Subject: Floor robot that vacuums and mops

Hello,

We mould and assemble components for household appliances. A retail chain wants a floor robot under its own label that vacuums and wet-mops in one pass. We plan 100,000 a year. Parts and assembly may cost EUR 80, and work done on our own lines costs us least.

It must pass under furniture with 105 mm of room and between chair legs 380 mm apart, and weigh at most 4 kg dry. It cleans along skirtings, crosses 15 mm door sills, drives at 0.25 m/s or more, and maps rooms in the dark. It must stop at stairs, and touch furniture with no more than 5 N.

It runs for 2 hours on a hard floor at its lowest suction, on 14.4 V lithium-ion like our other cordless goods. Full suction is at least 4,000 Pa. It holds 0.25 litres of dust and 0.25 litres of water, and must not wet the floor while parked.

It charges on our existing dock, which gives 20 V and 1.2 A. The dock's two sprung contacts stand 88.6 mm apart, 58 mm behind the docked robot's nose. Their tips are 15 mm above the floor and yield by 6 mm.

Owners empty it, clean it and change worn parts without tools; the battery may need a screwdriver. Homes mean hair, grit and the odd drink spilled on top. IEC 60335-2-2 applies, and any laser must be class 1.

We have moulding, presswork, machining, sheet-metal and wire shops, board assembly and a tool room, and regular suppliers of castings, rubber, textiles, motors and electronics.

Regards,
Product manager, appliance components

**Design reasoning**

## What the floor asks of the drive

I expect 3.6 kg dry, or 35 N, and estimate 11.6 to 14 N on each drive wheel. With 70 mm wheels:

- **Sill:** lifting a wheel over a 15 mm edge takes 14 N x √(35² - 20²) mm = 0.40 N m.
- **Carpet:** I allow 11 N of push, so 5.5 N x 35 mm = 0.19 N m a wheel, continuously.
- **Stairs:** at 0.29 m/s and 2 m/s², stopping takes 0.29² / 4 = 21 mm.

## Main choices

| Question | Taken | Set aside |
|---|---|---|
| Mapping | Turning laser scanner above an 80 mm body; 95 in all | Camera flush with the top: blind in the dark |
| Wheel mounting | Sprung arms | Fixed wheels: the flat underside clears 10 mm, so a 15 mm sill can lift them 5 mm off the floor |
| Wheel drive | Brushed motor, moulded spur gears | Gearless brushless motors: 0.2 N m at 80 rpm needs a large motor and a driver each, while we mould gears ourselves. Cost decides |
| Battery | Four 3.5 Ah cells | Eight cells: twice the cell cost, and a pack 18 mm thicker |
| Dust | Bin over and behind the roller | Rear drawer shared with the water: needs a duct from the roller, where fluff settles |
| Water | Small pump | Wick: keeps wetting while parked |

## Keeping weight ahead of the axle

The tank fills the rear, with its water about 113 mm behind the axle: 0.3 kg x 113 = 34 kg mm. The battery lies 81 mm ahead (0.22 x 81 = 18) and a steel bar of 96 x 16 x 20 lies 103 mm ahead (0.24 x 103 = 25). Together they outweigh the water, which helps to keep the caster loaded. The pack stands on edge: its bay is 20 mm wide instead of about 38, and the cells sit further forward. That spares steel, which the mass limit makes dear.

## Wheels that follow the floor

Each arm pivots 66 mm ahead of its axle and drops 22 degrees, or 25 mm. The arm is also the gear case. Four stages give 28/12 x 37/13 x 40/13 x 34/12 = 57.9 to 1. A 370-size motor then gives 4.5 mN m x 57.9 x 0.77 = 0.20 N m. The 0.6 N m peak covers the sill. The output shaft runs in a sintered bush and on a stub of the case. The wheel overhangs the bush, so its 14 N becomes 14 x 20 / 12.6 = 22.2 N there, or 22.2 / (8 x 8) = 0.35 MPa.

A 14 N spring acts 41 mm above the pivot and presses the wheel down with 14 x 41 / 66 = 8.7 N. This must stay below the wheel's load, or the arm leaves its stop and the body rises off its pad.

## Roller, brush and air

The 38 mm roller hangs in a housing that floats on two pivots, 5 mm up and 1.5 mm down, so it follows carpet. A 385-size motor and 6.8 to 1 give 9 mN m x 6.8 x 0.82 = 0.05 N m, about what I estimate for carpet. Two ball bearings carry the driven end; a pin in a bush carries the other, so the roller lifts out. A rubber bellows joins the moving housing to the chassis, where the bin seals onto it. Air then passes a pleated filter and a bought 40 W blower rated at 5,000 Pa. For that its 48 mm fan turns at 34,000 rpm: the tips run at π x 0.048 x 34,000 / 60 = 85 m/s, from which I expect 0.6 x 1.2 x 85² = 5,200 Pa. At 18,000 rpm it would give only 5,000 x (18 / 34)² = 1,400.

A bought 40 to 1 gear motor turns the side brush with 0.03 N m. Its bristles reach 46 mm past the rim, into the skirting.

## Touch, stairs and sight

The bumper floats on two pegs in V-shaped windows. Hits from ahead or the side move it and trip a microswitch. Its two springs push with 1.6 N each at the end of its 4 mm travel. The front drop sensors look down 35 mm ahead of the caster's roller, against the 21 mm needed. The scanner's beam passes 4.5 mm above the top, under a guard that slides back and trips a switch beneath low furniture.

## Power, leads and water

Four 3.5 Ah cells in series hold 50.4 Wh. Keeping a tenth for the way home leaves 45.4 / 2 = 22.7 W. I estimate a draw of 20 W with the blower at its lowest speed, 9,000 rpm. Half of full speed would take 40 x ((17 / 34)³ - (9 / 34)³) = 4.3 W more, which is too much.

One board at the front serves all leads but the scanner motor's, through sockets round its edge. Plugs that fit the same socket share a pin-out. The wheel motors' leads stand in bows that pay out as the arms drop. Hoses of 2.5 x 4 run from tank to pump and on to a rail with three outlets over the pad.

## Materials and processes

At 45 s a shot, 100,000 large mouldings take 1,250 press hours, so one cavity each is enough. Gears come to 1.4 million a year and need many cavities.

| Pieces | Material | Process and what it asks |
|---|---|---|
| Chassis | PC-ABS V0 | Moulded; flame-retardant, as it houses battery and board |
| Shell, covers, bumper, housings, arms | PC-ABS | Moulded; walls mostly 1.6 to 2.5, draft mostly 0.6 to 1 degree |
| Bin, tank, lid, face plate, sensor windows | PC | Moulded; tank lid welded |
| Splash cover | PP V0 | Moulded |
| Gears | Acetal against PA6 | Moulded; unlike plastics run quietly |
| Caster fork, brush hub | Acetal | Moulded; snaps must flex |
| Tyres, brush arms | TPU | Moulded over hub and tuft |
| Blades; bellows | NBR; EPDM | Pressed |
| Scraper | EPDM | Extruded, cut to length |
| Seals, pad | Foam, fabric | Die-cut |
| Charging pads | Brass, nickel plated | Stamped; legs folded over |
| Counterweight | S235, zinc plated | Sawn, drilled, tapped |
| Springs | Spring steel | Coiled |

Motors, blower, pump, scanner, sensors, battery, bearings, screws and the mat for the dock are bought.

## Building and servicing it

Everything with a lead, except roller motor and battery, goes on the chassis first, then board, splash cover, bin and top shell. The robot is turned over for the roller module, plugged in before it is laid down. The bottom cover carries nothing wired. Bumper, battery, caster, roller, brush and tank follow.

Owners lift the bin out under the lid, pull the tank rearward by two thumb latches, unclip the roller's guard, and pull off brush and caster. Four screws free the battery hatch.

## Check against the brief

| Target | Verdict |
|---|---|
| 105 high, 380 wide | Met: 95 and 342, or 348 over the side brush |
| 4 kg dry | 3.6 kg expected; to be weighed |
| Skirtings | Brush reaches them; pick-up to be tested |
| 15 mm sill | Bumper clears 18 mm; climbing to be tested, as the caster's flank is steep (63 degrees): before friction it takes a push of tan 63° = 2 times the caster's load, still to be compared with the tyres' grip. If that falls short, the fork needs a flatter flank. A narrow sill can also catch the pad's upright front edge, which follows 62 mm behind the axle, once the wheels have come down; that edge needs a ramp |
| 0.25 m/s | Met: π x 0.07 x 80 / 60 = 0.29 |
| Mapping in the dark | Scanner needs no light; to be tested |
| Stairs | 35 mm against 21 with the caster trailing, but 17 just after reversing, when the controller holds it to 0.2 m/s (0.2² / 4 = 10 mm) until the caster trails again; no sensor looks down behind, so it reverses only over floor just crossed; to be tested |
| 5 N touch | Missed: the springs push with 3.2 N, but the switches trip only 0.6 mm before the bumper's stop, and braking takes 21 mm at full speed. The controller slows to 0.1 m/s on sight of furniture, but braking still takes 0.1² / 4 = 2.5 mm. It needs switches that trip early in the travel and yield for the rest of it. The scanner's guard slides only 2 mm: it needs more travel, and a sensor for edges above the beam. Slowing is to be tested, on dark and thin legs too |
| 2 hours, 14.4 V | Voltage met; run time to be tested, 20 W against 22.7, and pick-up too, as the lowest suction is only 5,000 x (9 / 34)² = 350 Pa; 14,000 rpm would draw 2 W more and give 850 Pa, and much beyond that takes a larger battery |
| 4,000 Pa | The blower is rated 5,000 and runs at the 34,000 rpm that this takes, which leaves 1,000 for leakage; speed and leakage to be tested |
| Dust 0.25 l | Met: 20 cm² x 16.8 cm = 0.34, about 0.3 after filter and lid wells |
| Water 0.25 l | Met: 187 cm² x 1.7 cm = 0.32, about 0.3 after ribs and heel |
| Dry when parked | Pump pinches its hose, but the damp pad stays on the floor. A thin waterproof mat, to be packed with the robot but not in the model yet, lies under dock and robot alike, so that it stays put and the contacts keep their 2.7 mm. It reaches 400 mm behind the docked robot's nose, as the pad ends at 337; to be tested |
| Dock | Met: pads 2 x 44.3 = 88.6 mm apart, 171 - 112.6 = 58 behind the nose and 12.3 above the floor press the contacts by 2.7 of their 6; charging takes 16.8 V x 1 A = 17 W of the dock's 24 |
| Service without tools | Met for filter, pad, roller, brush and caster; battery by screwdriver; missed for tyres, whose wheels are screwed on. Question to the buyer: may a workshop change them? If not, the wheels must snap on and their housings grow inward to let them out, which takes a shorter roller |
| Spills, hair, grit | Board covered, gears enclosed; to be tested |
| IEC 60335-2-2, class 1 laser | Scanner is class 1; appliance to be tested |
| 100,000 a year | Not shown: each large moulding takes 1,250 press hours, but the hours of all pieces and of assembly are still to be added up against your lines |
| EUR 80 | Not costed, so parts and assembly must be priced before release; brushed motors, own gears and four cells serve it |

Weak spots, still open:

- In driving, the arm's lift reaches an estimated 10.6 N against 11.6 N of wheel load when mopping. Both are to be measured; if the arm leaves its stop, it needs a weaker spring.
- The bellows is bonded to both chassis and roller housing, by a finger through the chamber, so changing it is workshop work. Unless tests show that it outlasts the robot, it needs a fixing that owners can undo, or the buyer's leave as for the tyres.
- The roller motor has little continuous torque to spare on carpet. If it overheats there, it needs a higher gear ratio or a larger motor.

Open points, which the model below doesn't include yet:

- Holding up its release: bumper switches, the scanner guard's travel and sensor, the ramp on the pad's front edge, the mat, the costing, the sum of press and assembly hours, the weak spots above, the buyer's answer on tyres.

design.py (build123d, millimetres) builds the pieces and their assembly, and ends with product, the parts list, where each made piece names the folder of its shop programs. Its other words: bodies: what moves as one, the first standing still; joins: how the copies of a body hold; joints: a tree, each at 0 in the pose drawn; stops: copies that meet at the end of a range; couples: gears, screws, belts and cables; followers: pushed along until they touch; rolls: how it runs on the floor; springs: their two ends; cables: drawn only; order: each copy with the way it comes from, and how far; show: about six seconds of the product at work; along: threaded on before the wire is fixed; bends: pressed aside as the other moves; limbs: a latch, tab or flap that bends as part of its piece; yearly: how many are made in a year; spec: the ratings, loads, sizes and flows of such a product; drives: what moves each axis. Part 1 of 5:

FILE: design.py
"""Robot vacuum and mop, 342 x 95, on its wheels. The nose points to -y; +x is the robot's own left."""

import functools
import math

from build123d import *


SIDES = (1, -1)  # left, right


def toward(centre, distance, angle):
    """The point that lies a distance from centre, at an angle in degrees."""
    return centre[0] + distance * math.cos(math.radians(angle)), centre[1] + distance * math.sin(math.radians(angle))


def bearing(a, b):
    return math.degrees(math.atan2(b[1] - a[1], b[0] - a[0]))


def apex(a, from_a, b, from_b):
    """The point above the line a to b that keeps both distances."""
    span = math.dist(a, b)
    return toward(a, from_a, bearing(a, b) + math.degrees(math.acos((from_a**2 + span**2 - from_b**2) / (2 * from_a * span))))


def pairs(*points):
    """Each point on the left, then on the right."""
    return [(side * p[0], *p[1:]) for p in points for side in SIDES]


def on_rim(radius, angle):
    """A point on a radius, so many degrees to the left of straight ahead."""
    return toward((0, 0), radius, angle - 90)


def centres(stage):
    module, pinion, wheel = stage
    return module * (pinion + wheel) / 2


# Mouldings
WALL, THIN, RIB = 2.5, 1.6, 1.4
DRAFT, DEEP_DRAFT, SHUT_DRAFT = 1, 0.6, 4  # the last is for faces on which the mould's halves pass each other
ROUND, THIN_ROUND = WALL / 2, THIN / 2  # inside corners have half the wall
PILOT, PASSAGE, BOSS = 2.3, 3.3, 6  # for 2.9 thread-forming screws
SMALL_PILOT, SMALL_PASSAGE, SMALL_BOSS, SMALL_RECESS = 1.75, 2.6, 4.8, 4.7  # for 2.2 thread-forming screws
TOWER = 8.4  # a screw post at its top, hollow from below

# Body
BUMPER_R, REAR_R, FRONT_R = 171, 170, 164
CLEARANCE, UNDER_DECK, DECK, TOP, HEIGHT = 10, 30, 33, 77, 95
CEILING, FACE = TOP - WALL, TOP + 3
SHOULDER = [(200, 200), (-200, 200), (-200, 37), (-150, -3), (150, -3), (200, 37)]  # where the full rear radius begins, behind the bumper
LEDGE, LEDGE_R = 73.6, 156.5  # the step that the bumper's top edge slides on
SHELL_POSTS, SHELL_SEAT = [(-70, -112), (100, -108), *pairs((150, 40)), (22, 152), (-82, 131), (100, 117)], 64

# Inner walls, and ribs that each run from (x, y) to (x, y)
LIP_TOP, TUB_TOP = 37.5, 68
TUB_WINDOWS = [(-33, 33, -200, 0), (-200, 0, -67, -22), (-200, 0, 90, 126), (-62, -10, 100, 200), (30, 66, 100, 200)]  # front pane, side pane, exhaust, blower, speaker
DECK_RIBS = {  # by the height of their tops
    LIP_TOP: [*[(x, -139, x, -112) for x in (-30, 30)], (-55, -133, 55, -133), (70, 122, 70, 150), *[(side * 138.5, -12, side * 160, -12) for side in SIDES]],
    44: [(-30, -70, -30, -6), (60, -70, 60, -35), (-60, -35.5, 60, -35.5), (70, -101, 100, -101), (100, -123, 100, -80), (103, 55, 103, 80), (100, 100, 100, 131),
         *[(side * x0, y, side * x1, y) for side in SIDES for y, x0, x1 in ((26, 138.5, 164), (55, 91, 156))]],
    51: [*[(x, -70, x, -6) for x in (-60, 0, 30)], (-75, -61.5, 75, -61.5), (-94, -22.5, 34, -22.5), (-120, 55, -120, 88), (-146, 78, -91, 78)]}
COVER_RIBS = [(-94, -56, 94, -56), *[(-57, y, 33, y) for y in (-34, -13)], *[(x, -70.5, x, -12.5) for x in (-84, -48, -24, 0, 24)], (84, -70.5, 84, -36)]
SHELL_RIBS = [*[(-x, y, x, y) for x, y in ((118, -100), (132, 103), (100.5, 134))], *[(side * 49, -74, side * 120, -74) for side in SIDES], *[(x, 103, x, y) for x, y in ((-70, 152.3), (-12, 167.2), (60, 156.5))],
              *[(x, y, x, -2) for x, y in pairs((49, -146.5), (75, -135))], *[(math.copysign(93, x), y, x, y) for x, y in pairs((148, 40), (152.3, 70))]]

# Bottom cover
COVER_R, COVER_RIM, FLANGE_R, WING = 146.5, 23.3, 155, 18.5
COVER_WELLS = [*pairs((149, 11, 8.6)), (61.5, -38.5, 8.6), *pairs((53.5, -138, 7.4), (139, 67.5, 7.4))]  # x, y, diameter; the last two lie over the pad
WELL_SEAT, WELL_TOP = 25, 27
LABEL = (-50, 50, -61, -12)
WHEEL_OPENING = [(99, -38.5, 2), (135, -38.5, 4), (135, 23, 4), (122, 23, 2), (122, 43, 2), (99, 43, 2)]
GUARD = (-96, 81.6, -5.6, 61.4)
BULGE_Y, BULGE_R, BULGE_LOW = 21.5, 27, 3.2
TANK_BAY_X, TANK_BAY_Y = 134, 71
SILL_RAMP_TOP, SILL_RAMP = 18.5, 35  # below this level the leading edges lean back by this angle, and ride up a threshold of 18

# Battery and its hatch
HATCH = (-68, 98.5, -100.3, -66.5)
HATCH_SCREWS = [(-63.5, -101, 13.2), (-19.6, -101, 12.2), (19.6, -101, 12.2), (91, -101, 15.6)]  # x, y, seat of the head
HATCH_EAR, HATCH_THICK = 8.2, 1.8
HATCH_TONGUES, HATCH_TONGUE, TONGUE_LOW = (-36, 12, 60), (13, 3.3), CLEARANCE + WALL + 0.05  # their x; width, and reach past the rear edge
BATTERY_BAY, BATTERY_ROOF = (-57, 86, -91.2, -71.3), 51.6
BATTERY, BATTERY_AT = (135, 19, 37), (11, -81.25, 13.2)  # four 18650 cells, on edge
WEIGHT, WEIGHT_AT, WEIGHT_SCREWS, WEIGHT_THREAD = (96, 16, 20), (16.5, -103), (-39, 39), 8

# Charging pads and drop sensors
CHARGE_AT, CHARGE_LEVEL = (44.3, -112.6), 12.7
CHARGE_PAD, CHARGE_FRAME = (20, 14.6), (26.4, 20.6)
CHARGE_SHEET, CHARGE_LEG, CHARGE_BEND, CHARGE_FOLD = 0.4, 6.5, 0.5, 1.4  # the legs as stamped, and the flat that is folded over
CHARGE_EAR, CHARGE_SEAT = 14, 4.6  # from a frame's middle to its screws, and from its face to their heads
CHARGE_SCREWS, CHARGE_LEADS = pairs(*[(CHARGE_AT[0], CHARGE_AT[1] + side * CHARGE_EAR) for side in SIDES]), pairs((CHARGE_AT[0], -116.5))
DROP_R, DROP_ANGLES, DROP_LEVEL = 149.5, (14.3, -14.3, 75, -75), 17
DROP_FRAME, DROP_POCKET, DROP_SLOT = (26, 9.6), (23, 6.8), (21, 5.2)
DROP_SEAT = (11, 6)  # the deck's opening, which passes a JST PH plug of three ways

# Bumper
BUMPER_TRAVEL, BUMPER_END, BUMPER_TOP = 4, -18.5, 76.6
STRIP_R, STRIP_LOW, STRIP_TOP = (151, 168.6), 19, 21
STRIP_SCREWS = [on_rim(163, angle) for angle in (4, 39.2, -39.2, 66.7, -66.7, 83.4, -83.4)]
STRIP_SEAT, BUMPER_BOSS = 21.1, (22.8, 29.2)
GUIDE_PEGS, GUIDE_PEG, GUIDE_RAMP = [on_rim(157, side * 55) for side in SIDES], 4, 35  # each peg rests in a V with flanks at this angle
BUMPER_SHIFT, BUMPER_ROCK, BUMPER_ROCKED = 2.9, 0.75, 2.43  # to either side; the angle that a hit on one corner turns it, and its nose's travel then
BUMPER_SPRING_AT, BUMPER_SPRING = (66, -150, 36.5), (6, 0.4, 20)  # front end; outside, wire, fitted length
BUMPER_SWITCH_R, BUMPER_SWITCH_ANGLE, BUFFERS = 148.5, 35, (36, 94)  # the switches face outward; the buffers' x
FRONT_PANE, SIDE_PANE, PANE_Z, PANE_GATES = (-30, 30), (-57, -33), (40, 54), (168.3, 165.1)  # the gates lie at the back of the panes' edges, so far ahead and so far to the right
FRONT_SENSOR_AT, SIDE_SENSOR_AT, SENSOR_SEAT = (0, -152), (-146, -45), 40
FRONT_SENSOR_SCREWS, SIDE_SENSOR_SCREWS = pairs((27, -152)), [(-143, -61), (-149, -27)]
SWITCH_CASE, SWITCH_PITCH, SWITCH_HINGE, SWITCH_TRIP = (12.8, 6.5, 5.8), 6.5, (-5.4, 5.3), (5.1, 6.1)  # microswitch 13 x 6; the last is where its lever's tip trips
SWITCH_OVERTRAVEL, LEVER_ANGLES = 0.5, [12.5] * 4 + [11.5]  # at its stop a finger has pressed so much further; the levers at rest, of which the turret's leans on its finger
SWITCH_PRESSED = (SWITCH_TRIP[0], SWITCH_TRIP[1] - SWITCH_OVERTRAVEL)

# Caster
CASTER_AT, CASTER_WELL, CASTER_TRAIL = (0, -119), 47, 9
CASTER_ROLLER, CASTER_AXLE, CASTER_AXLE_LENGTH, CASTER_STEM = (20, 21), 3, 30, 3.94  # the roller's diameter and width
CASTER_KNEE, CASTER_FLANK = 15, 63  # below this level the dome is a ramp of this slope, which a threshold lifts
CASTER_THRUST, CASTER_SOCKET = 30.4, (6, 9.5, 1)  # the socket's outside, its flange, and the flange's thickness
CASTER_NECK, CASTER_GROOVE = CASTER_THRUST + 6, (3.2, 40.4, 42.3)  # the groove's diameter, and from z to z

# Drive wheels. Points on the arm are (y, z)
WHEEL_D, TYRE_X, TYRE_WIDTH, TYRE_LUGS, LUG_DEPTH, RIM_D = 70, 108.5, 16, 18, 2, 58
AXLE, ARM_PIVOT, ARM_DROP = (0, WHEEL_D / 2), (-66, 29), 22
ARM_IN, ARM_SEAM, ARM_OUT = 118, 126, 132.5
ARM = [(-70.5, 22.7, 4.3), (-56, 28.5, 3), (-30, 28.5, 8), (-11, 16.5, 10), (18.5, 16.5, 18), (18.5, 60, 18), (-63, 60, 13), (-63, 36, 3), (-70.5, 33, 3)]
ARM_SCREWS, HORN = [(-58.8, 32.7), (-28, 56.1), (-17.5, 25.2), (7, 51.5)], (-64, 70)
WHEEL_STAGES = [(0.5, 12, 28), (0.5, 13, 37), (0.6, 13, 40), (0.8, 12, 34)]  # module, pinion, wheel: 57.9 to 1; the first stage is spur, not helical
SHIFT, BACKLASH = 0.3, 0.2  # in modules; pinions are shifted out and wheels in
WHEEL_MOTOR_AT, WHEEL_MOTOR_LEAD = (-49, 45), 25
WHEEL_SHAFTS = [WHEEL_MOTOR_AT, toward(WHEEL_MOTOR_AT, centres(WHEEL_STAGES[0]), WHEEL_MOTOR_LEAD)]
WHEEL_SHAFTS += [toward(WHEEL_SHAFTS[1], centres(WHEEL_STAGES[1]), -42)]
WHEEL_SHAFTS += [apex(WHEEL_SHAFTS[2], centres(WHEEL_STAGES[2]), AXLE, centres(WHEEL_STAGES[3])), AXLE]
GEAR_IN, GEAR_OUT, GEAR_FACE, GEAR_PIN, PIN_SEAT = 120.2, 130.3, 4.5, 2, 1.98
WHEEL_MOTOR = dict(can=24.4, length=30.8, boss=6.4, nose=1.5, shaft=2, reach=6.7, screws=17, thread=3, tapped=3.5)  # size 370
WHEEL_BUSH, OUTPUT_END, OUTPUT_FLATS, HUB_SOCKET = (8, 12, 8), 104.5, (7.6, 6), 110.5
BUSH_SEAT, MOTOR_SCREW_SEAT = GEAR_IN - 0.2 - WHEEL_BUSH[2], ARM_IN + 2
HOUSING = [(98.5, -72, 2), (134, -72, 3), (134, 21, 2), (120.5, 21, 3), (120.5, 39, 2), (98.5, 39, 2)]  # inside
HOUSING_FOOT, HOUSING_ROOF, HOUSING_WALL, HORN_STOP = 24.5, 60.6, 2, -43.3
HOUSING_SCREWS = [(105, -78), (131, 31), (108, 47.7)]
WHEEL_SPRING_X, WHEEL_SPRING, SPRING_EYE = 125.2, (6.5, 0.8, 74), 15  # outside, wire, fitted length
SPRING_RIB = (35, 1.1, 3.1)  # its length, and its height at the front and at the eye
WHEEL_SWITCH_AT, PIVOT_SEAT = (107, -41.4), 3.06

# Main roller. Points on its housing are (y, z)
ROLLER_AT, ROLLER_X, ROLLER_D, ROLLER_CORE, ROLLER_HALF = (21, 19), -7.5, 38, 17, 76
ROLLER_ROWS, ROLLER_TWIST, TUFT_PITCH, ROLLER_END = 3, 62, 3.3, 79.6
ROLLER_BORE, CAP_DEPTH, TUFT_HOLE, STUD_HOLE, STUD_PITCH = (5, 5.7), 5, 2, 2.6, 12.5  # the bore's radius at the middle and at the ends
MOUTH, BAR_OFFSET, BAR_WIDTH, LATCH_OFFSET, LATCH_WIDTH = (-86, 73, 3), 37.5, 2.5, 40.5, 31
GUARD_TOE, GUARD_SLOT = 2.2, 3.7  # how far the guard's hooks reach ahead of its front edge, and their slots behind it
GUARD_SOLE = [(-7, 10), (2.5, 6), (20, 3.8, 60), (42.5, 4.2, 20), (63, 9)]
SCRAPER_Y, SCRAPER_SEAT, SCRAPER_ROOT = (33.6, 42.5), 3, (38.4, 41, 5.2)  # lip and heel; the level it lies against; where that begins, and the front and the top of its groove
FLOAT_PIVOT, FLOAT_ARMS, FLOAT_LIFT, FLOAT_DROP = (-45, 15), (-66, 43), 4.3, 1.3
FLANGE_LOW, FLANGE_TOP, CHAMBER_R, CHAMBER_X = 13, 15, 20.6, (-94.5, 82.6)
PORT, PORT_TOP, PORT_FOLD, PORT_RIM = (-42, 28, 24.5, 39.1), 43, 7.5, 2.6  # the bellows' room round the port, and the width of its flange
ROLLER_MOTOR_AT, ROLLER_MOTOR_LEAD = (-15, 31), -22
ROLLER_MOTOR = dict(can=27.7, length=37.8, boss=10, nose=2, shaft=2.3, reach=6.4, screws=16, thread=2.5, tapped=3)  # size 385
ROLLER_STAGES = [(0.5, 12, 38), (0.7, 13, 22), (0.7, 22, 28)]  # the second wheel is an idler: 6.8 to 1
ROLLER_SHAFTS = [ROLLER_MOTOR_AT, toward(ROLLER_MOTOR_AT, centres(ROLLER_STAGES[0]), ROLLER_MOTOR_LEAD)]
ROLLER_SHAFTS += [apex(ROLLER_SHAFTS[1], centres(ROLLER_STAGES[1]), ROLLER_AT, centres(ROLLER_STAGES[2])), ROLLER_AT]
CASE = [(-30.5, 44.5, 13), (-30.5, 14, 15), (4, 14, 8), (16.5, 6.5, 12), (34, 6.5, 12.6), (34, 39, 10), (-6, 44.5, 20)]
CASE_IN, CASE_SEAM, CASE_OUT = CHAMBER_X[1], 94.2, 95.8
CASE_SCREWS, CASE_EARS = [(-27.3, 31), (-5.5, 41.3), (26, 36.9)], [(47.6, 19), (47.6, 26)]
ROLLER_GEAR_IN, ROLLER_GEAR_OUT, ROLLER_GEAR_FACE, DRIVE_SQUARE = 84.9, 93.7, 4, 6
HUB_BEARING, GEAR_BEARING = (12, 18, 4), (4, 8, 3)  # sealed ball bearings 6701 and MR84
ROLLER_BUSH = (3.04, 6, 4)  # bore, outside, length
CASE_FLOOR, CASE_SPIGOT, SPIGOT_END = CASE_IN + 1.5, 21, 78.5

# Side brush
BRUSH_AT, BRUSH_ANGLE, BRUSH_ARMS = (-102.3, -99), 53, 3
BRUSH_HUB, BRUSH_ARM_R, BRUSH_R, BRUSH_ROOT, BRUSH_SQUARE = 26, 34, 75, 10.5, 5
BRUSH_RING, DISH_LEVEL, DISH_R = 31, 18, (22, 43)
BRUSH_DROOP, BRUSH_PEG_R, BRUSH_WINDOW = 12, 8.6, (-1.4, 1.4, 14.8, 17)  # the window takes the barbs of the shaft
BRUSH_MOTOR_AT, BRUSH_MOTOR_SCREWS, BRUSH_MOTOR_SEAT = (-82, -88), [(-120, -92), (-83, -110)], 38

# Bin and air path
SHELF, SHELF_EDGE, BAY = 50.2, 50, (-89, 89, 7.5, 95.5)
BIN, BIN_TOP, BIN_WALL = (-86, 86, 8.3, 94.4), 71, 2.2
BIN_BARB = (45, 57, BIN_TOP - 13)  # from y to y, and the level of its catch
BIN_LOOP = (BIN_BARB[0] - 0.4, BIN_BARB[1] + 0.4, BIN_BARB[2] - 0.1, BIN_BARB[2] + 4.4)  # the window of the lid's catch, in y and z
BIN_SEAL, DUCT_SEAL = (2, 1.3), (1.5, 1)  # foam as cut, and as squeezed
BIN_MAGNET, BIN_MAGNET_SEAT, HALL_SENSOR = (73, 40.5), -84.1, (8, 3, 18.5)  # y and z, and the x of its floor; the sensor's blade
PORT_FLANGE = SHELF + 0.9
BIN_LOW = PORT_FLANGE + BIN_SEAL[1]
FLAP_SEAT, FLAP_ROOT, FLAP_OPENS = BIN_LOW + 4.5, PORT[2] - 1, 45
FILTER, FILTER_DEPTH = (6, 80, 37.5, 66.5), 9  # x and z
DUCT_FACE, DUCT_LOW, DUCT_SCREWS = 96, 42.5, [(90.5, 108), (30, 128.5), (-46, 108)]
HOOD = [(FILTER[0] - 4, DUCT_FACE, 2.5), (FILTER[1] + 4, DUCT_FACE, 2.5), (FILTER[1] + 4, 112, 8), (50, 122, 10), (FILTER[0] - 4, 122, 3)]
PLENUM = [(FILTER[0] - 1, 99, 3), (46, 99, 3), (30, 121, 3), (-12, 152, 20), (-52, 152, 16), (-52, 112, 16), (-20, 112, 8)]
BLOWER_AT, BLOWER_D, BLOWER_LOW, BLOWER_EYE = (-30, 130.5), 64, 44.5, 28
BLOWER_SCREWS = [toward(BLOWER_AT, 36, angle) for angle in (35, 175)]
NOZZLE, NOZZLE_END, EXHAUST_MOUTH, EXHAUST_END = (100, 118, 46, 62), -70, (99.6, 123, 38, 66), -104  # y and z, and the x where each ends
SPEAKER_AT, VENT_PITCH, VENT = (48, 150, 49), 4.4, 2.2

# Top
FACE_R, FACE_PEGS, SHELL_GATE = 155, [(-118, -85), (118, -85), (0, 140)], (-24, -8)
LID, LID_GAP, LID_HINGE, LID_OPENS, LID_KNUCKLE, LID_BORE = (-92.6, 92.6, 0, 106), 0.4, (4, 76), 95, 83, 2.1
FINGER_DISH, FINGER_FLOOR = (-19, 19, LID[3] - 6, LID[3] + 20), 72.6  # it reaches under the lid's rear edge
MAGNET, MAGNET_SEAT, LID_MAGNETS = (8, 1.5), 1.55, pairs((45, 100.8))
TURRET_AT, TURRET_D, TURRET_HOLE, TURRET_TRAVEL = (0, -42), 78, 62, 2
TURRET_LEGS, TURRET_LEG, TURRET_NECK = [toward(TURRET_AT, 35.3, angle) for angle in (90, -30, 210)], 7.2, 5.6
TURRET_RING, TURRET_SPRING_AT, TURRET_SWITCH_AT = (CEILING - 2.3, CEILING - 0.3), (41.5, -76, 71.2), (48, -44.5, 62)  # from z to z; the spring's front end
TROUGH_END, TROUGH_LOW = TURRET_SWITCH_AT[1] - SWITCH_PRESSED[1] - TURRET_TRAVEL, TURRET_SPRING_AT[2] - BUMPER_SPRING[0] / 2 - 1.3  # the trough that the spring lies in
SCANNER_SEAT, SCANNER_BELT, SCANNER_PULLEYS, SCANNER_MOTOR_X, SCANNER_MOTOR_SCREWS = 60, 66, (56, 10), -46, [(0, 8.5), (0, -8.5)]
SCANNER_SCREWS = [(x, TURRET_AT[1] + y) for x in (30, -30) for y in (19.5, -19.5)]
BUTTONS, BUTTON_D, TACT_HEIGHT = pairs((11, -121)), 14, 9.5
BUTTON_FLANGE, BUTTON_STOP, BUTTON_WAY = (TOP - 1.7, TOP - 0.5), TOP - 2.4, 7.2
BOARD = [(-56, -82, 2), (-56, -133, 2), (-48, -141, 2), (70, -141, 2), (86, -125, 2), (86, -82, 2)]
BOARD_SEAT, BOARD_THICK, BOARD_SCREWS = 56, 1.6, [(-37, -101), (70, -101), *pairs((30, -124))]
SPLASH_TOP, SPLASH_WALL, SPLASH_SKIRT, BATTERY_PLUG = 70.5, 1.2, 65, (15, 8)  # the room that the battery's plug takes in the skirt
SOCKETS = {  # where each mouth lies on the board's edge, and the way it faces
    "right wheel": (-44, -82, 90), "scanner": (-24.5, -82, 90), "roller": (37, -82, 90), "left wheel": (52.5, -82, 90), "battery": (70, -82, 90),
    "turret": (86, -91, 0), "pump": (86, -99.5, 0), "speaker": (86, -108, 0), "left drop": (86, -118, 0),
    "left bumper": (55, -141, 270), "pads": (44, -141, 270), "front left drop": (33, -141, 270), "front sensor": (0, -141, 270), "presence": (-15, -141, 270),
    "front right drop": (-30, -141, 270), "right bumper": (-41, -141, 270),
    "right drop": (-56, -127.7, 180), "side sensor": (-56, -118.6, 180), "blower": (-56, -107.3, 180), "side brush": (-56, -97, 180)}

# Tank, pad and water
TANK_X, TANK_Y, TANK_R, TANK_LOW, TANK_SEAM, TANK_WALL = 133, 72, 167.8, 5.4, 24.8, 2.4
TANK_FLANGE, TANK_PLAY, TANK_FILL, TANK_VALVE, VALVE_SEAT = 138.1, 0.6, (-108, 96), (122, 19.2), 7  # the play is up and down alike
LATCH_TAB, LATCH_LEAF, LATCH_CATCH_Y, LATCH_PEGS = (57, 70), (61.2, 64.7), 146, [(67.5, 105.5), (67.5, 112.5)]  # from x to x
LATCH_BARB, LATCH_RISE = (1.4, 6), 1.8  # the barb's height and length; how far it stands up into its groove in the deck
TANK_TONGUE = (126, 132, 38)  # from x to x, and the y of its tip
PAD_X, PAD_Y, PAD_R, PAD_THICK, PAD_NOTCH = 143, 62, 165.5, 3, [(-48, 169), (-19, 151.5, 22), (19, 151.5, 22), (48, 169)]
PAD_BINDING, PAD_HEM = 1.8, (134, 5, 0.8)  # the hem's half length, depth and wall
CARRIER_STUDS, CARRIER_MAGNETS, MOP_MAGNET, FLAT_MAGNET = pairs((105, 86)), pairs((40, 105)), (-112, 72.5), 1
TAPE, HOOK_TAPES = (40, 20, 0.5), [*pairs((108, 88), (62, 130)), (0, 135)]
REAR_ROLLER_AT, REAR_ROLLER, REAR_ROLLER_PLAY = (158, 6.5), (10, 7), 0.6
OUTLETS, OUTLET_Y, OUTLET_D, RAIL_X = (-65, 0, 65), 65.5, 0.8, (-70, 99)
RAIL_INLET, RAIL_ROOF, MOP_SENSOR_AT = (RAIL_X[1] - 2.6, OUTLET_Y), CLEARANCE + WALL + 4.7, (MOP_MAGNET[0], OUTLET_Y)
PUMP_AT, PUMP_SEAT, PUMP_PORTS, PUMP_PORT_Z, INLET_Y = (116, 89.5), 42, (110, 122), 50, 61.5
STRAINER_AT, STRAINER_D = (86, 112, TANK_LOW + TANK_WALL + 3.5), 7
PUMP_SCREWS = [toward(PUMP_AT, 16.5, angle) for angle in (0, 180)]


# Sketches and features that many pieces share

def outline(corners, grow=0.0):
    """A sketch through corners (u, v) or (u, v, radius), grown all round."""
    points = [Vector(c[0], c[1]) for c in corners]
    hand = math.copysign(1, sum(a.cross(b).Z for a, b in zip(points, points[1:] + points[:1])))
    bends = []
    for k, corner in enumerate(corners):
        come, go = (points[k] - points[k - 1]).normalized(), (points[(k + 1) % len(points)] - points[k]).normalized()
        tip = points[k] + Vector(come.Y + go.Y, -come.X - go.X) * (hand * grow / (1 + come.dot(go)))
        radius = corner[2] + grow * math.copysign(1, come.cross(go).Z * hand) if len(corner) > 2 and corner[2] else 0
        half = math.acos(max(-1, min(1, come.dot(go)))) / 2
        run = radius * math.tan(half)
        bends.append([tip - come * run, tip + (go - come).normalized() * (radius / math.cos(half) - radius), tip + go * run] if radius > 0.1 else [tip])
    edges = []
    for before, bend in zip(bends[-1:] + bends, bends):
        if (bend[0] - before[-1]).length > 1e-6:
            edges.append(Edge.make_line(before[-1], bend[0]))
        if len(bend) == 3:
            edges.append(Edge.make_three_point_arc(*bend))
    face = Face(Wire(edges))
    return face if face.normal_at().Z > 0 else -face


def rect(u0, u1, v0, v1, radius=0, grow=0.0):
    (u0, u1), (v0, v1) = sorted((u0, u1)), sorted((v0, v1))
    return outline([(u0, v0, radius), (u1, v0, radius), (u1, v1, radius), (u0, v1, radius)], grow)


def centred(size, at=(0, 0), radius=0, grow=0.0):
    return rect(at[0] - size[0] / 2, at[0] + size[0] / 2, at[1] - size[1] / 2, at[1] + size[1] / 2, radius, grow)


def disc(diameter, at=(0, 0)):
    return Face(Wire.make_circle(diameter / 2, Plane((at[0], at[1], 0))))


def discs(diameter, places):
    return [disc(diameter, at) for at in places]


def flipped(corners, side):
    return [(side * c[0], *c[1:]) for c in corners]


def prism(sketches, start, end, draft=DRAFT, along="Z"):
    """Sketches extruded from start, where they have their size, to end; they narrow by draft, or widen if it is negative.
    Along X a sketch's coordinates are (y, z), along Y (x, z)."""
    plane, sense = {"X": (Plane.YZ, 1), "Y": (Plane.XZ, -1), "Z": (Plane.XY, 1)}[along]
    plane, way = plane.offset(sense * start), plane.z_dir * (sense * (end - start))
    solids = []
    for sketch in sketches if isinstance(sketches, list) else [sketches]:
        for face in sketch.faces():
            solid = Solid.extrude(plane * face, way)
            flanks = [f for f in solid.faces() if abs(f.normal_at().dot(plane.z_dir)) < 0.5]
            solids.append(solid.draft(flanks, Plane(plane.origin, z_dir=way), draft) if draft else solid)
    return solids


def pad(sketches, start, end, draft=DRAFT, along="Z"):
    add(prism(sketches, start, end, draft, along))


def pocket(sketches, start, end, draft=DRAFT, along="Z"):
    add(prism(sketches, start, end, draft, along), mode=Mode.SUBTRACT)


def trim(sketch, start, end, draft=DRAFT, along="Z"):
    add(prism(sketch, start, end, draft, along), mode=Mode.INTERSECT)


def holes(diameter, places, start, end, along="Z"):
    pocket(discs(diameter, places), start, end, 0, along)


def bores(diameter, places, tight, mouth, along="Z"):
    """Holes on drafted core pins, which have their size at the tight end."""
    pocket(discs(diameter, places), tight, mouth, -DEEP_DRAFT, along)


def pilots(diameter, places, mouth, floor, along="Z"):
    pocket(discs(diameter + 0.1, places), mouth, floor, DEEP_DRAFT, along)


def lead_ins(diameter, places, mouth, depth, along="Z"):
    """Chamfers at the mouths of holes; the depth has the sign of the way in."""
    pocket(discs(diameter + 2 * abs(depth), places), mouth, mouth + 1.2 * depth, 45, along)


def turned(corners, at=(0, 0)):
    """A profile of (radius, z) corners revolved about an upright axis."""
    return Pos(at[0], at[1]) * Rot(0, 0, 90) * Solid.revolve(Plane.XZ * outline(corners), 360, Axis.Z)


def inside_corners(part):
    """The edges along which two faces meet in a sharp inside corner."""
    sides = {}
    for face in part.faces():
        for edge in face.edges():
            sides.setdefault(edge, []).append((face.normal_at(edge @ 0.5), edge % 0.5))
    return ShapeList(edge for edge, ((normal, way), *others) in sides.items() if any(normal.cross(way).dot(other) > 0.5 for other, _ in others))


def screw_bosses(places, root, face, small=False, floor=None):
    """Bosses from root to face, each with a pilot hole from face down to floor."""
    pad(discs(SMALL_BOSS if small else BOSS, places), face, root, -DEEP_DRAFT)
    pilots(SMALL_PILOT if small else PILOT, places, face, root if floor is None else floor)


def ribs(runs, root, tip):
    pad([centred((abs(x1 - x0) or RIB, abs(y1 - y0) or RIB), ((x0 + x1) / 2, (y0 + y1) / 2)) for x0, y0, x1, y1 in runs], root, tip, DEEP_DRAFT)


def tower_heads(places, seat):
    """Hollows posts on the deck from below, and gives each a boss for a screw from above."""
    pocket(discs(TOWER - 2 * THIN, places), seat - 10.8, UNDER_DECK - 1, -DRAFT)
    screw_bosses(places, seat - 9.2, seat, floor=seat - 9)


def gear(module, teeth, shift):
    """An involute spur gear of 20 degrees, with a tooth on +x."""
    pitch, pressure = module * teeth / 2, math.radians(20)
    base, tip, root = pitch * math.cos(pressure), pitch + module * (1 + shift), pitch - module * (1.25 - shift)
    involute = lambda r: math.tan(math.acos(base / r)) - math.acos(base / r)
    half = lambda r: math.degrees((math.pi / 2 + 2 * shift * math.tan(pressure) - BACKLASH / 2) / teeth + involute(pitch) - involute(max(r, base)))
    foot = base if base > root + 0.1 * module else root
    radii = (foot, 0.55 * foot + 0.45 * tip, tip)
    edges = []
    for k in range(teeth):
        spot = lambda r, side, tooth=k: (*toward((0, 0), r, 360 * tooth / teeth + side * half(r)), 0)
        edges += [Edge.make_three_point_arc(*[spot(r, side) for r in radii]) for side in (-1, 1)]
        edges += [Edge.make_line(spot(root, side), spot(foot, side)) for side in (-1, 1) if foot > root]
        edges += [Edge.make_line(spot(tip, -1), spot(tip, 1)), Edge.make_line(spot(root, 1), spot(root, -1, k + 1))]
    face = Face(Wire(edges))
    return face if face.normal_at().Z > 0 else -face


def phases(shafts, stages):
    """The angle of each shaft of a gear train at which its teeth mesh, with the last shaft at 0."""
    angles = [0.0]
    for a, b, (_, pinion, wheel) in zip(shafts[::-1], shafts[-2::-1], stages[::-1]):
        line = bearing(a, b)
        angles.insert(0, (line + 180 - (180 - wheel * (line - angles[0])) / pinion) % 360)
    return angles


def across(x, point, angle=0, side=1):
    """A place whose z axis points outboard along x, through a point (y, z)."""
    return Plane((side * x, *point), x_dir=(0, *toward((0, 0), 1, angle)), z_dir=(side, 0, 0)).location


def aft(*point):
    """A place whose z axis points to the rear."""
    return Location(point, (-90, 0, 0))


def upward(*point):
    """A place for a screw that goes in from below."""
    return Location(point, (180, 0, 0))


def on_floor(at, z=0, angle=0):
    return Location((at[0], at[1], z), angle)


def drop_station(angle):
    return Location((*on_rim(DROP_R, angle), 0), angle)


def switch_places():
    """The microswitches of bumper, wheels and turret guard. The left wheel's lies turned over, so that on both sides the lever's hinge is inboard of the arm's finger."""
    bumper = [on_floor(on_rim(BUMPER_SWITCH_R, side * BUMPER_SWITCH_ANGLE), DECK, 180 + side * BUMPER_SWITCH_ANGLE) * Pos(-SWITCH_PRESSED[0], 0) for side in SIDES]
    (left, right), roof = pairs(WHEEL_SWITCH_AT), HOUSING_ROOF + HOUSING_WALL
    return [*bumper, upward(*left, roof + SWITCH_CASE[2]), on_floor(right, roof, 180), Location(TURRET_SWITCH_AT, 180)]


# The skin

@functools.cache
def above_underside():
    """All that lies above the underside, which is flat in the middle, rising to the rim, dished round the side brush and the charging pads."""
    with BuildPart() as room:
        add(turned([(0, CLEARANCE), (133, CLEARANCE, 56), (COVER_R + 1, WING - 0.7), (REAR_R - 1, WING), (300, WING), (300, 120), (0, 120)]))
        add(turned([(0, 0), (DISH_R[1], 0), (DISH_R[1], CLEARANCE - 0.4), (DISH_R[1] - 6, CLEARANCE + 0.6, 16), (DISH_R[0] + 3, DISH_LEVEL, 16), (0, DISH_LEVEL)], BRUSH_AT), mode=Mode.SUBTRACT)
        pocket([outline(flipped([(30, -101.6, 2), (58.6, -101.6, 2), (65, -140), (25, -140)], side)) for side in SIDES], CHARGE_LEVEL, 8, -38)
    return room.part


def belly(lift=0.0):
    return Pos(0, 0, lift) * above_underside()


def hatch_ears(diameter, height):
    return [prism(disc(diameter, (x, y)), seat + height, 5, -DRAFT)[0] for x, y, seat in HATCH_SCREWS]


def hatch_plan(grow):
    x0, x1, y0, y1 = HATCH
    ears = discs(HATCH_EAR + 2 * grow, HATCH_SCREWS)
    return (outline([(x0, y0), (x1, y0, 5), (x1, y1, 5), (x0, y1, 5)], grow) + ears).clean()


def hull(start, end, inset=0.0, draft=DEEP_DRAFT):
    """The body's plan behind the bumper, as a drafted solid."""
    with BuildPart() as body:
        pad(disc(2 * (REAR_R - inset)), start, end, draft)
        trim(outline(SHOULDER, -inset), start, end, draft)
    return body.part


def cover_plan(inset, draft):
    """The room that the bottom cover's rim encloses, from its top edge down."""
    with BuildPart() as plan:
        add(hull(COVER_RIM + inset, 0, WALL + 0.3 + inset, draft))
        pad(disc(2 * (COVER_R - inset)), COVER_RIM + inset, 0, draft)
        pocket(rect(-TANK_BAY_X, TANK_BAY_X, TANK_BAY_Y, 200, 2, inset), COVER_RIM + inset, 0, -draft)
    return plan.part


def bulge(inset, end):
    return prism(disc(2 * (BULGE_R - inset), (BULGE_Y, BULGE_LOW + BULGE_R)) & rect(-10, 50, 0, CLEARANCE + inset + 1), GUARD[1] - 2, end, 0, "X")


def guide_windows(grow=0.0):
    """The springs centre the bumper's pegs in these two Vs; pushed from any side, a peg rides up a flank or leaves it."""
    radius, ramp = GUIDE_PEG / 2, math.radians(GUIDE_RAMP)
    half, tip, back = BUMPER_SHIFT + radius, -radius / math.cos(ramp), BUMPER_TRAVEL + radius + 0.7
    corners = [(0, tip), (half, tip + half * math.tan(ramp)), (half, back), (-half, back), (-half, tip + half * math.tan(ramp))]
    return [outline([(x + u, y + v, 1) for u, v in corners], grow) for x, y in GUIDE_PEGS]


def tongue_ways():
    """The windows in the ledge that the hatch's tongues pass through."""
    return prism([rect(x - HATCH_TONGUE[0] / 2 - 0.4, x + HATCH_TONGUE[0] / 2 + 0.4, BATTERY_BAY[3] - 0.6, HATCH[3] + 0.25) for x in HATCH_TONGUES], CLEARANCE + 5, CLEARANCE + 1, 0)


def make_bottom_cover():
    wheel_openings = lambda grow: [outline(flipped(WHEEL_OPENING, side), grow) for side in SIDES]
    stations = lambda size, radius, grow=0.0: [drop_station(angle) * centred(size, radius=radius, grow=grow) for angle in DROP_ANGLES]
    frame_foot = -(COVER_RIM - SILL_RAMP_TOP) * math.tan(math.radians(DRAFT))
    wells = lambda grow: [disc(d + 2 * grow, (x, y)) for x, y, d in COVER_WELLS]
    flange_low, floor, well = STRIP_TOP + 0.3, CLEARANCE + WALL, CASTER_WELL / 2
    outlets, bush_seat = [(x, OUTLET_Y) for x in OUTLETS], CASTER_THRUST + CASTER_SOCKET[2]
    float_rest = FLANGE_LOW - (GUARD[2] - 0.7 - FLOAT_PIVOT[0]) * math.tan(math.radians(FLOAT_DROP))
    with BuildPart() as room:  # the inside
        add(cover_plan(WALL, DRAFT))
        pocket(wheel_openings(THIN), COVER_RIM + WALL, 0, -DEEP_DRAFT)
        pad([rect(side * (ARM_IN - 1), side * 137.5, -42, -36) for side in SIDES], 15.9, 25, -3)  # the arms swing over the wells' front walls
        pocket(rect(*BATTERY_BAY, 2, RIB), COVER_RIM + WALL, 0, -DEEP_DRAFT)
        pocket([*stations(DROP_FRAME, 3), disc(BRUSH_RING - 0.4, BRUSH_AT), disc(CASTER_WELL + 2 * RIB, CASTER_AT), *wells(THIN)], WELL_TOP, 0, -DRAFT)
        add(hatch_ears(HATCH_EAR + 2 * THIN, 3.4), mode=Mode.SUBTRACT)
        add(belly(WALL), mode=Mode.INTERSECT)
        add(bulge(THIN, WHEEL_OPENING[0][0] - WALL))
        add(prism(hatch_plan(2), 5, 25, 0)[0] - belly(HATCH_THICK + 2.2), mode=Mode.SUBTRACT)  # the ledge over the hatch
    with BuildPart() as cover:
        add(cover_plan(0, DRAFT) & belly())
        with BuildPart(mode=Mode.SUBTRACT):  # the ramp along its front rim
            pad(disc(2 * COVER_R + 2), SILL_RAMP_TOP, SILL_RAMP_TOP - 3, 0)
            pocket(disc(2 * COVER_R), SILL_RAMP_TOP, SILL_RAMP_TOP - 3, SILL_RAMP)
            trim(rect(-200, 200, -200, BUMPER_END), SILL_RAMP_TOP, 0, 0)
        # the bulge over the roller's gears, the flange that the bumper's strip slides under, and the frames of sensors and side brush
        flange = (disc(2 * FLANGE_R) & rect(-200, 200, -200, -1)) + guide_windows(WALL) - disc(2 * COVER_R - 2)
        add([*bulge(0, WHEEL_OPENING[0][0] + 1), *prism(flange, flange_low, COVER_RIM, 0), *prism(disc(BRUSH_RING, BRUSH_AT), COVER_RIM, DISH_LEVEL - 2),
             *prism(stations(DROP_FRAME, 3), COVER_RIM, SILL_RAMP_TOP), *prism(stations(DROP_FRAME, 3, frame_foot), SILL_RAMP_TOP, DROP_LEVEL, SILL_RAMP)])
        add(room.part, mode=Mode.SUBTRACT)
        # tops of the caster well and the screw wells; bosses of the hatch; cradles of the roller housing; water outlets
        add([turned([(0, COVER_RIM - 1), (well + RIB, COVER_RIM - 1), (well + RIB - 0.1, 29.4, 2), (7.1, 29.4), (7, bush_seat + 1.8, 1), (4.55, bush_seat + 1.8), (4.5, CASTER_NECK), (0, CASTER_NECK)], CASTER_AT),
             *prism(wells(THIN), WELL_TOP, COVER_RIM - 0.5, -DRAFT),
             *[prism(disc(SMALL_BOSS, (x, y)), seat + 8, seat + 3, -DRAFT)[0] for x, y, seat in HATCH_SCREWS],
             *prism([centred((2.4, 8), (x + side * 6.6, FLOAT_PIVOT[0])) for x in FLOAT_ARMS for side in SIDES], floor - 0.5, FLOAT_PIVOT[1]),
             *prism(discs(4, outlets), CLEARANCE + 0.5, 8)])
        ribs(COVER_RIBS, floor - 0.5, COVER_RIM - 0.5)
        # the hatch's rebate, then the hollows that open downward
        add(prism(hatch_plan(0.25), 5, 25, 0)[0] - belly(HATCH_THICK + 0.1), mode=Mode.SUBTRACT)
        add([turned([(0, 5), (well + 0.1, 5), (well - 0.25, 27.4, 1), (5.1, 27.4), (5, bush_seat), (0, bush_seat)], CASTER_AT),
             *prism(wells(-0.2), WELL_SEAT, 5, -DRAFT), *hatch_ears(HATCH_EAR + 0.3, THIN),
             *prism(rect(*BATTERY_BAY, 2), COVER_RIM, 5, -DEEP_DRAFT),
             *prism(disc(BRUSH_HUB + 1.6, BRUSH_AT), flange_low, 10, -DRAFT),
             *prism(rect(*LABEL, 1), CLEARANCE - 1, CLEARANCE + 0.3, 0)], mode=Mode.SUBTRACT)
        # beds of the hatch's tongues, and the rest that the roller housing sinks onto when the robot is lifted
        pocket([rect(x - HATCH_TONGUE[0] / 2 - 0.4, x + HATCH_TONGUE[0] / 2 + 0.4, HATCH[3], HATCH[3] + 4) for x in HATCH_TONGUES], floor, floor + 3, 0)
        pocket([rect(GUARD[0], GUARD[1] + 1.6, GUARD[2] - 4.4, GUARD[2] + 6), *[rect(x - 5.4, x + 5.4, -26, GUARD[2]) for x in FLOAT_ARMS]], float_rest, floor + 0.3, 0)
        pocket(rect(GUARD[0], GUARD[1] + 1.6, GUARD[2] - 0.7, GUARD[2] + 6), float_rest - 0.3, floor, 0)
        # openings, slots and holes
        (x, z), y = TANK_VALVE, FLOAT_PIVOT[0]
        add([*prism(wheel_openings(-0.1), 2, 26, -DEEP_DRAFT), *prism(rect(GUARD[0], GUARD[1] + 0.6, *GUARD[2:], 6, 0.7), 2, 16, -DEEP_DRAFT), *tongue_ways(),
             *prism([centred(CHARGE_FRAME, at, 1.5, 0.3) for at in pairs(CHARGE_AT)], 10, 18, -DRAFT),
             *prism(stations(DROP_POCKET, 1.6), DROP_LEVEL + 1.5, 26, -DEEP_DRAFT), *prism(stations(DROP_SLOT, 2.5), DROP_LEVEL - 1, DROP_LEVEL + 1.5, 0),
             *prism([*guide_windows(), disc(9, BRUSH_AT)], flange_low, 25, 0),
             *prism(disc(CASTER_SOCKET[0] - 0.08, CASTER_AT), CASTER_THRUST, CASTER_NECK, 0), *prism(discs(PASSAGE, COVER_WELLS), WELL_SEAT, WELL_TOP, 0),
             *prism(discs(SMALL_PILOT, HATCH_SCREWS), 12, 25, 0), *prism(discs(OUTLET_D, outlets), 7, floor, 0),
             *[prism(outline([(y - 2.2, 20), (y - 2.12, 12.88, 2.05), (y + 2.12, 12.88, 2.05), (y + 2.2, 20)]), arm - 8.5, arm + 8.5, 0, "X")[0] for arm in FLOAT_ARMS],
             *prism(outline([(x - 3.6, 26), (x - 3, z - 3, 2.5), (x + 3, z - 3, 2.5), (x + 3.6, 26)]), TANK_BAY_Y - 3, TANK_BAY_Y + 1, 0, "Y")], mode=Mode.SUBTRACT)
    return cover.part


def make_battery_hatch():
    (wide, reach), edge, over = HATCH_TONGUE, HATCH[3], TONGUE_LOW
    tongue = outline([(edge - 1.8, CLEARANCE + 1), (edge, CLEARANCE + 1), (edge, over), (edge + reach - 0.8, over), (edge + reach, over + 0.5), (edge + reach, over + THIN), (edge - 1.75, over + THIN, 1)])
    with BuildPart() as hatch:
        pad(hatch_plan(0), 5, 25, 0)
        add(belly(HATCH_THICK), mode=Mode.SUBTRACT)
        add(hatch_ears(HATCH_EAR - 0.5, THIN))
        add(belly(), mode=Mode.INTERSECT)
        add(hatch_ears(SMALL_RECESS - 0.2, 0), mode=Mode.SUBTRACT)
        pocket([disc(CASTER_WELL + 0.4, CASTER_AT), *discs(SMALL_PASSAGE, HATCH_SCREWS)], 5, 25, 0)
        for x in HATCH_TONGUES:  # they hook over the bottom cover, and carry the rear edge
            pad(tongue, x - wide / 2, x + wide / 2, 0, "X")
    return hatch.part

def make_bumper_strip():
    (inner, outer), notch = STRIP_R, BRUSH_RING / 2 + BUMPER_TRAVEL + 0.8
    with BuildPart() as strip:
        with BuildSketch(Plane.XY.offset(STRIP_LOW)):
            Circle(outer)
            Circle(inner, mode=Mode.SUBTRACT)
            add(rect(-30, 30, -180, 0.4 - outer), mode=Mode.SUBTRACT)  # a flat for the gate's stub
            add(outline([(-180, 8), (-inner + 3, -13), (inner - 3, -13), (180, 8), (180, 200), (-180, 200)]), mode=Mode.SUBTRACT)
            add([drop_station(angle) * rect(-17.5, 17.5, -10.5, 10, 4) for angle in DROP_ANGLES], mode=Mode.SUBTRACT)
            with Locations(BRUSH_AT):
                Circle(notch, mode=Mode.SUBTRACT)
        extrude(amount=STRIP_TOP - STRIP_LOW)
        pad((disc(2 * notch + 2 * THIN, BRUSH_AT) - disc(2 * notch, BRUSH_AT)) - disc(2 * inner), STRIP_LOW, STRIP_LOW - 0.8, 0)  # a bead round the side brush
        pad(discs(7.2, STRIP_SCREWS), STRIP_TOP - 0.2, BUMPER_BOSS[0])
        pocket(discs(SMALL_RECESS - 0.2, STRIP_SCREWS), STRIP_SEAT, STRIP_LOW, -DRAFT)
        holes(SMALL_PASSAGE, STRIP_SCREWS, STRIP_SEAT, BUMPER_BOSS[0])
        pad(discs(GUIDE_PEG, GUIDE_PEGS), STRIP_TOP - 0.2, COVER_RIM + 0.3, 0)
    return strip.part


def bumper_room(low):
    """The hollow behind the bumper's wall and under its top edge."""
    inner = BUMPER_R - WALL
    with BuildPart() as room:
        add(turned([(0, low), (inner, low), (inner - 0.5, LEDGE + 0.05, 1.5), (LEDGE_R + BUMPER_TRAVEL + 0.4, LEDGE + 0.65), (LEDGE_R + BUMPER_TRAVEL + 0.5, 90), (0, 90)]))
        trim(outline([(-165.5, -180), (165.5, -180), (167.6, 20), (-167.6, 20)]), low, 90, 0.5)
        # pockets for the stubs of the panes' gates
        pad(centred((6, 2), (0, PANE_Z[1]), 0.5), -160, -PANE_GATES[0] - 1.2, DRAFT, "Y")
        pad(rect(-PANE_GATES[1] - 1.2, -160, sum(PANE_Z) / 2 - 3, sum(PANE_Z) / 2 + 3, 0.5), SIDE_PANE[1] - 1, -15, -DRAFT, "Y")
    return room.part


def pane_openings(draft=-DRAFT, reach=180):
    front = prism(rect(*FRONT_PANE, *PANE_Z, 4), -163, -reach, draft, "Y")
    side = prism(rect(*SIDE_PANE, *PANE_Z, 4), -155, -reach, draft, "X")
    return front + side


def make_bumper():
    low = STRIP_LOW + 0.4
    x, y, z = BUMPER_SPRING_AT
    finger_x, finger_y = on_rim(BUMPER_SWITCH_R + SWITCH_PRESSED[1] + BUMPER_TRAVEL * math.cos(math.radians(BUMPER_SWITCH_ANGLE)), BUMPER_SWITCH_ANGLE)
    with BuildPart() as bumper:
        add(turned([(0, low), (BUMPER_R, low), (BUMPER_R - 0.8, BUMPER_TOP, 4), (0, BUMPER_TOP)]))
        trim(rect(-200, 200, -200, BUMPER_END), low, 90, DEEP_DRAFT)
        with BuildPart():  # set back, the ends run on towards the body's shoulders
            add(turned([(0, STRIP_TOP), (BUMPER_R - 1.4, STRIP_TOP), (BUMPER_R - 2.15, BUMPER_TOP - 0.3, 3), (0, BUMPER_TOP - 0.3)]))
            trim(rect(-200, 200, BUMPER_END - 3, 0), STRIP_TOP, 90, DEEP_DRAFT)
        add(bumper_room(low), mode=Mode.SUBTRACT)
        pocket(disc(2 * STRIP_R[1] + 0.5), STRIP_TOP, low, -DRAFT)
        with BuildPart():  # its inside
            webs = [Rot(0, 0, bearing((0, 0), at)) * rect(163, 170, -1.5, 1.5) for at in STRIP_SCREWS]
            pad([web + disc(SMALL_BOSS + 0.4, at) for web, at in zip(webs, STRIP_SCREWS)], BUMPER_BOSS[1], BUMPER_BOSS[0])
            pad([centred(size, (side * x, z)) for side in SIDES for size in ((6.4, 1.6), (1.6, 6.4))], y, -160, -DRAFT, "Y")  # spring seats
            pad([centred(size, (side * x, z)) for side in SIDES for size in ((4.4, 1.5), (1.5, 4.4))], y, y + 4, 2, "Y")
            with BuildPart():  # switch fingers
                pad([centred((7, 1.6), (side * finger_x, DECK + 3)) for side in SIDES], finger_y + 3, -160, -DEEP_DRAFT, "Y")
                pocket(disc(2 * math.hypot(finger_x, finger_y)), DECK, DECK + 6, 0)
            for buffer in BUFFERS:  # they meet the deck's edge
                pad([rect(side * buffer, side * (buffer + 3), UNDER_DECK, DECK - 0.4) for side in SIDES], -math.sqrt(FRONT_R**2 - buffer**2) - BUMPER_TRAVEL, -BUMPER_R, -DRAFT, "Y")
            trim(disc(2 * BUMPER_R - 3), low, 90, 0)
        pilots(SMALL_PILOT, STRIP_SCREWS, *BUMPER_BOSS)
        add(pane_openings(), mode=Mode.SUBTRACT)
    return bumper.part


def make_pane(which):
    """An infrared window, set into the bumper from inside and flush with it."""
    with BuildPart() as pane:
        add(turned([(BUMPER_R - WALL - 0.2, 30), (BUMPER_R - 0.15, 30), (BUMPER_R - 0.55, 60), (BUMPER_R - WALL - 0.5, 60)]))
        add(pane_openings(DEEP_DRAFT)[which], mode=Mode.INTERSECT)
    return pane.part


def make_front_pane():
    return make_pane(0)


def make_side_pane():
    return make_pane(1)


def shell_openings():
    """The top shell's side openings, by the way that their slides draw out."""
    slots = lambda u0, u1, z0, count: [rect(u0, u1, z0 + k * VENT_PITCH, z0 + k * VENT_PITCH + VENT, 1) for k in range(count)]
    front = [rect(FRONT_PANE[0] + 3, FRONT_PANE[1] - 3, PANE_Z[0] - 1, PANE_Z[1] + 1, 3), *[rect(side * 57, side * 97.5, DECK - 3, DECK + 8.5, 2) for side in SIDES]]
    right = prism(rect(SIDE_PANE[0] + 2, SIDE_PANE[1] - 2, *PANE_Z, 3), -151, -220, -DEEP_DRAFT, "X") + prism(slots(92, 122, 39, 7), -112, -220, -DEEP_DRAFT, "X")
    return {"-Y": prism(front[:1], -158, -220, -DEEP_DRAFT, "Y") + prism(front[1:], -126, -220, -DEEP_DRAFT, "Y"), "-X": right, "+Y": prism(slots(SPEAKER_AT[0] - 12, SPEAKER_AT[0] + 12, 39, 5), 154, 220, -DEEP_DRAFT, "Y")}


def shell_body(inset):
    low = DECK - inset
    with BuildPart() as body:
        add(turned([(0, low), (REAR_R - inset, low), (REAR_R - inset - 0.5, TOP - inset, 5 - inset), (0, TOP - inset)]))
        trim(outline(SHOULDER, -inset), low, 90, DEEP_DRAFT)
        add(turned([(0, low), (FRONT_R - inset, low), (FRONT_R - inset - 0.45, LEDGE - inset, 1), (LEDGE_R - inset, LEDGE - inset), (LEDGE_R - inset - 0.1, TOP - inset, 1.5), (0, TOP - inset)]))
    return body.part


def top_openings():
    """What shell and face plate both leave open: the turret, and the notches that guide and stop its guard's legs."""
    neck, (x, y), rear = TURRET_NECK / 2, TURRET_LEGS[1], TURRET_LEGS[0][1]
    notches = [rect(side * (x - 12), side * (x + neck + 0.2), y - neck, y + neck + TURRET_TRAVEL, neck) for side in SIDES]
    return [disc(TURRET_HOLE, TURRET_AT), *notches, rect(-neck - 0.2, neck + 0.2, rear - 9, rear + neck + TURRET_TRAVEL + 0.2, neck)]


def make_top_shell():
    x0, x1, y0, _ = LID
    y, z = LID_HINGE
    peg_slots = [Location(at, bearing((0, 0), at)) * centred((5, 3.4), radius=1.5) for at in FACE_PEGS]  # they point to the centre, so that the face plate may shrink more or less
    with BuildPart() as shell:
        add(shell_body(0))
        add(shell_body(WALL), mode=Mode.SUBTRACT)
        chamfer(shell.faces().sort_by(Axis.Z)[0].inner_wires()[0].edges(), 0.9)  # leads it over the chassis's wall, and clears that wall's foot
        ribs(SHELL_RIBS, CEILING + 0.5, CEILING - 3)
        pad([rect(side * x1, side * (x1 + 6), y - 2.8, y + 2.8) for side in SIDES], CEILING + 0.5, z - 2.1, 0)  # beds of the lid's pins
        pocket(outline([(y - 1.12, TOP + 1), (y - 1.08, z - 1.06, 1.04), (y + 1.08, z - 1.06, 1.04), (y + 1.12, TOP + 1)]), x0 - 4.2, x1 + 4.2, 0, "X")
        pocket([rect(x0, x1, y0, 2 * y - y0, 0, LID_GAP), rect(BAY[0], BAY[1], y0, BAY[3], 3), *top_openings(), *peg_slots], CEILING - WALL, TOP + 1, 0)
        pad(rect(*FINGER_DISH, 6, 1.8), CEILING + 0.5, FINGER_FLOOR - 1.8, 5)
        pocket(rect(*FINGER_DISH, 6), TOP, FINGER_FLOOR, 5)
        u, v, w = TURRET_SPRING_AT
        pad(rect(u - 2.6, u + 2.6, v + BUMPER_SPRING[2] + 0.04, v + BUMPER_SPRING[2] + THIN), w - 2.8, CEILING + 0.5, -DEEP_DRAFT)  # the rear seat of the turret guard's spring
        screw_bosses(SHELL_POSTS, CEILING + 0.5, SHELL_SEAT, floor=CEILING)
        pad(discs(BUTTON_D + 6, BUTTONS), CEILING + 0.5, BUTTON_STOP - THIN, 0)  # cups that stop the buttons before their switches are crushed
        holes(BUTTON_D + 3, BUTTONS, BUTTON_STOP, TOP)
        pad(discs(BUTTON_WAY + 2.6, BUTTONS), BUTTON_STOP - 0.5, TOP, 0)  # a rim under each button's skirt keeps water from the stem's hole
        holes(BUTTON_WAY, BUTTONS, BUTTON_STOP - THIN, TOP)
        pocket([centred((4, 2), (u, v - 7), 0.8) for u, v in BUTTONS], BUTTON_STOP - THIN, BUTTON_STOP, 0)  # the cups drain onto the splash cover
        holes(MAGNET[0] + 0.1, LID_MAGNETS, TOP - MAGNET_SEAT, TOP)
        add([solid for solids in shell_openings().values() for solid in solids], mode=Mode.SUBTRACT)
    return shell.part


def make_face_plate():
    x0, x1, y0, y1 = LID
    with BuildPart() as plate:
        with BuildSketch(Plane.XZ):
            add(outline([(0, TOP), (FACE_R, TOP), (FACE_R - 0.05, FACE - 0.6), (FACE_R - 0.8, FACE), (0, FACE)]))
        revolve(axis=Axis.Z)
        pad(discs(3, FACE_PEGS), TOP + 0.5, CEILING + 0.3, 0)
        pocket(disc(8, SHELL_GATE), TOP, TOP + 0.6, 30)  # clears the stub of the shell's sprue
        pocket([outline([(x0, y0), (x1, y0), (x1, y1, 8), (x0, y1, 8)], LID_GAP), rect(*FINGER_DISH, 6, 0.2), *top_openings(), *discs(BUTTON_D + 0.4, BUTTONS)], TOP, FACE, 0)
    return plate.part


def make_lid():
    x0, x1, y0, y1 = LID
    y, z = LID_HINGE
    radius = FACE - z
    with BuildPart() as lid:
        pad(outline([(x0, y), (x1, y), (x1, y1, 8), (x0, y1, 8)]), TOP, FACE, 0)
        pad(disc(2 * radius, LID_HINGE) & rect(y0 - 1, y, TOP, FACE + 1), x0, x1, 0, "X")  # rolled front edge
        for side in SIDES:
            pad(outline([(y0, z - radius, radius), (y + radius, z - radius, radius), (y + radius, TOP), (y, TOP), (y, FACE), (y0, FACE, radius)]), side * LID_KNUCKLE, side * x1, 0, "X")
            holes(LID_BORE, [LID_HINGE], side * (LID_KNUCKLE + 1.3), side * x1, "X")
        holes(MAGNET[0] + 0.1, LID_MAGNETS, TOP, TOP + MAGNET_SEAT)
    return lid.part


def make_turret_guard():  # its legs slide on the face plate
    radius = TURRET_D / 2
    with BuildPart() as guard:
        add(turned([(0, HEIGHT), (radius - 0.1, HEIGHT, 2.5), (radius, HEIGHT - 5), (radius - THIN, HEIGHT - 5), (radius - THIN - 0.1, HEIGHT - 2, 0.8), (0, HEIGHT - 2)], TURRET_AT))
        pad(discs(TURRET_LEG, TURRET_LEGS), HEIGHT - 1.7, FACE, 0.5)
        pad(discs(TURRET_NECK, TURRET_LEGS), FACE, TURRET_RING[1], 0.5)
        pilots(PILOT, TURRET_LEGS, TURRET_RING[1], HEIGHT - 2.5)
    return guard.part


def make_turret_ring():  # ties the guard's legs under the shell, and carries its spring and the finger for its switch
    (low, top), (x, y, _), half = TURRET_RING, TURRET_SPRING_AT, BUMPER_SPRING[0] / 2 + 0.3
    with BuildPart() as ring:
        with BuildSketch(Plane.XY.offset(low)):
            add([disc(TURRET_D, TURRET_AT), rect(20, x, y - RIB, TROUGH_END)])
            add(disc(TURRET_HOLE + 3.2, TURRET_AT), mode=Mode.SUBTRACT)
            add(discs(PASSAGE, TURRET_LEGS), mode=Mode.SUBTRACT)
        extrude(amount=top - low)
        with BuildPart():  # the trough, whose open end leans
            pad(rect(x - half - RIB, x + half + RIB, y - RIB, TROUGH_END + 1), top, TROUGH_LOW, DEEP_DRAFT)
            trim(rect(x - 2 * half, x + 2 * half, y - 2 * RIB, TROUGH_END), TROUGH_LOW, top, -SHUT_DRAFT)
        pad(rect(x - 2, x + half + 1, TROUGH_END - THIN, TROUGH_END), TROUGH_LOW, TURRET_SWITCH_AT[2] + 1, DEEP_DRAFT)
        pocket(rect(x - half, x + half, y, TROUGH_END + 1), TROUGH_LOW + 1.2, top, -DEEP_DRAFT)
    return ring.part
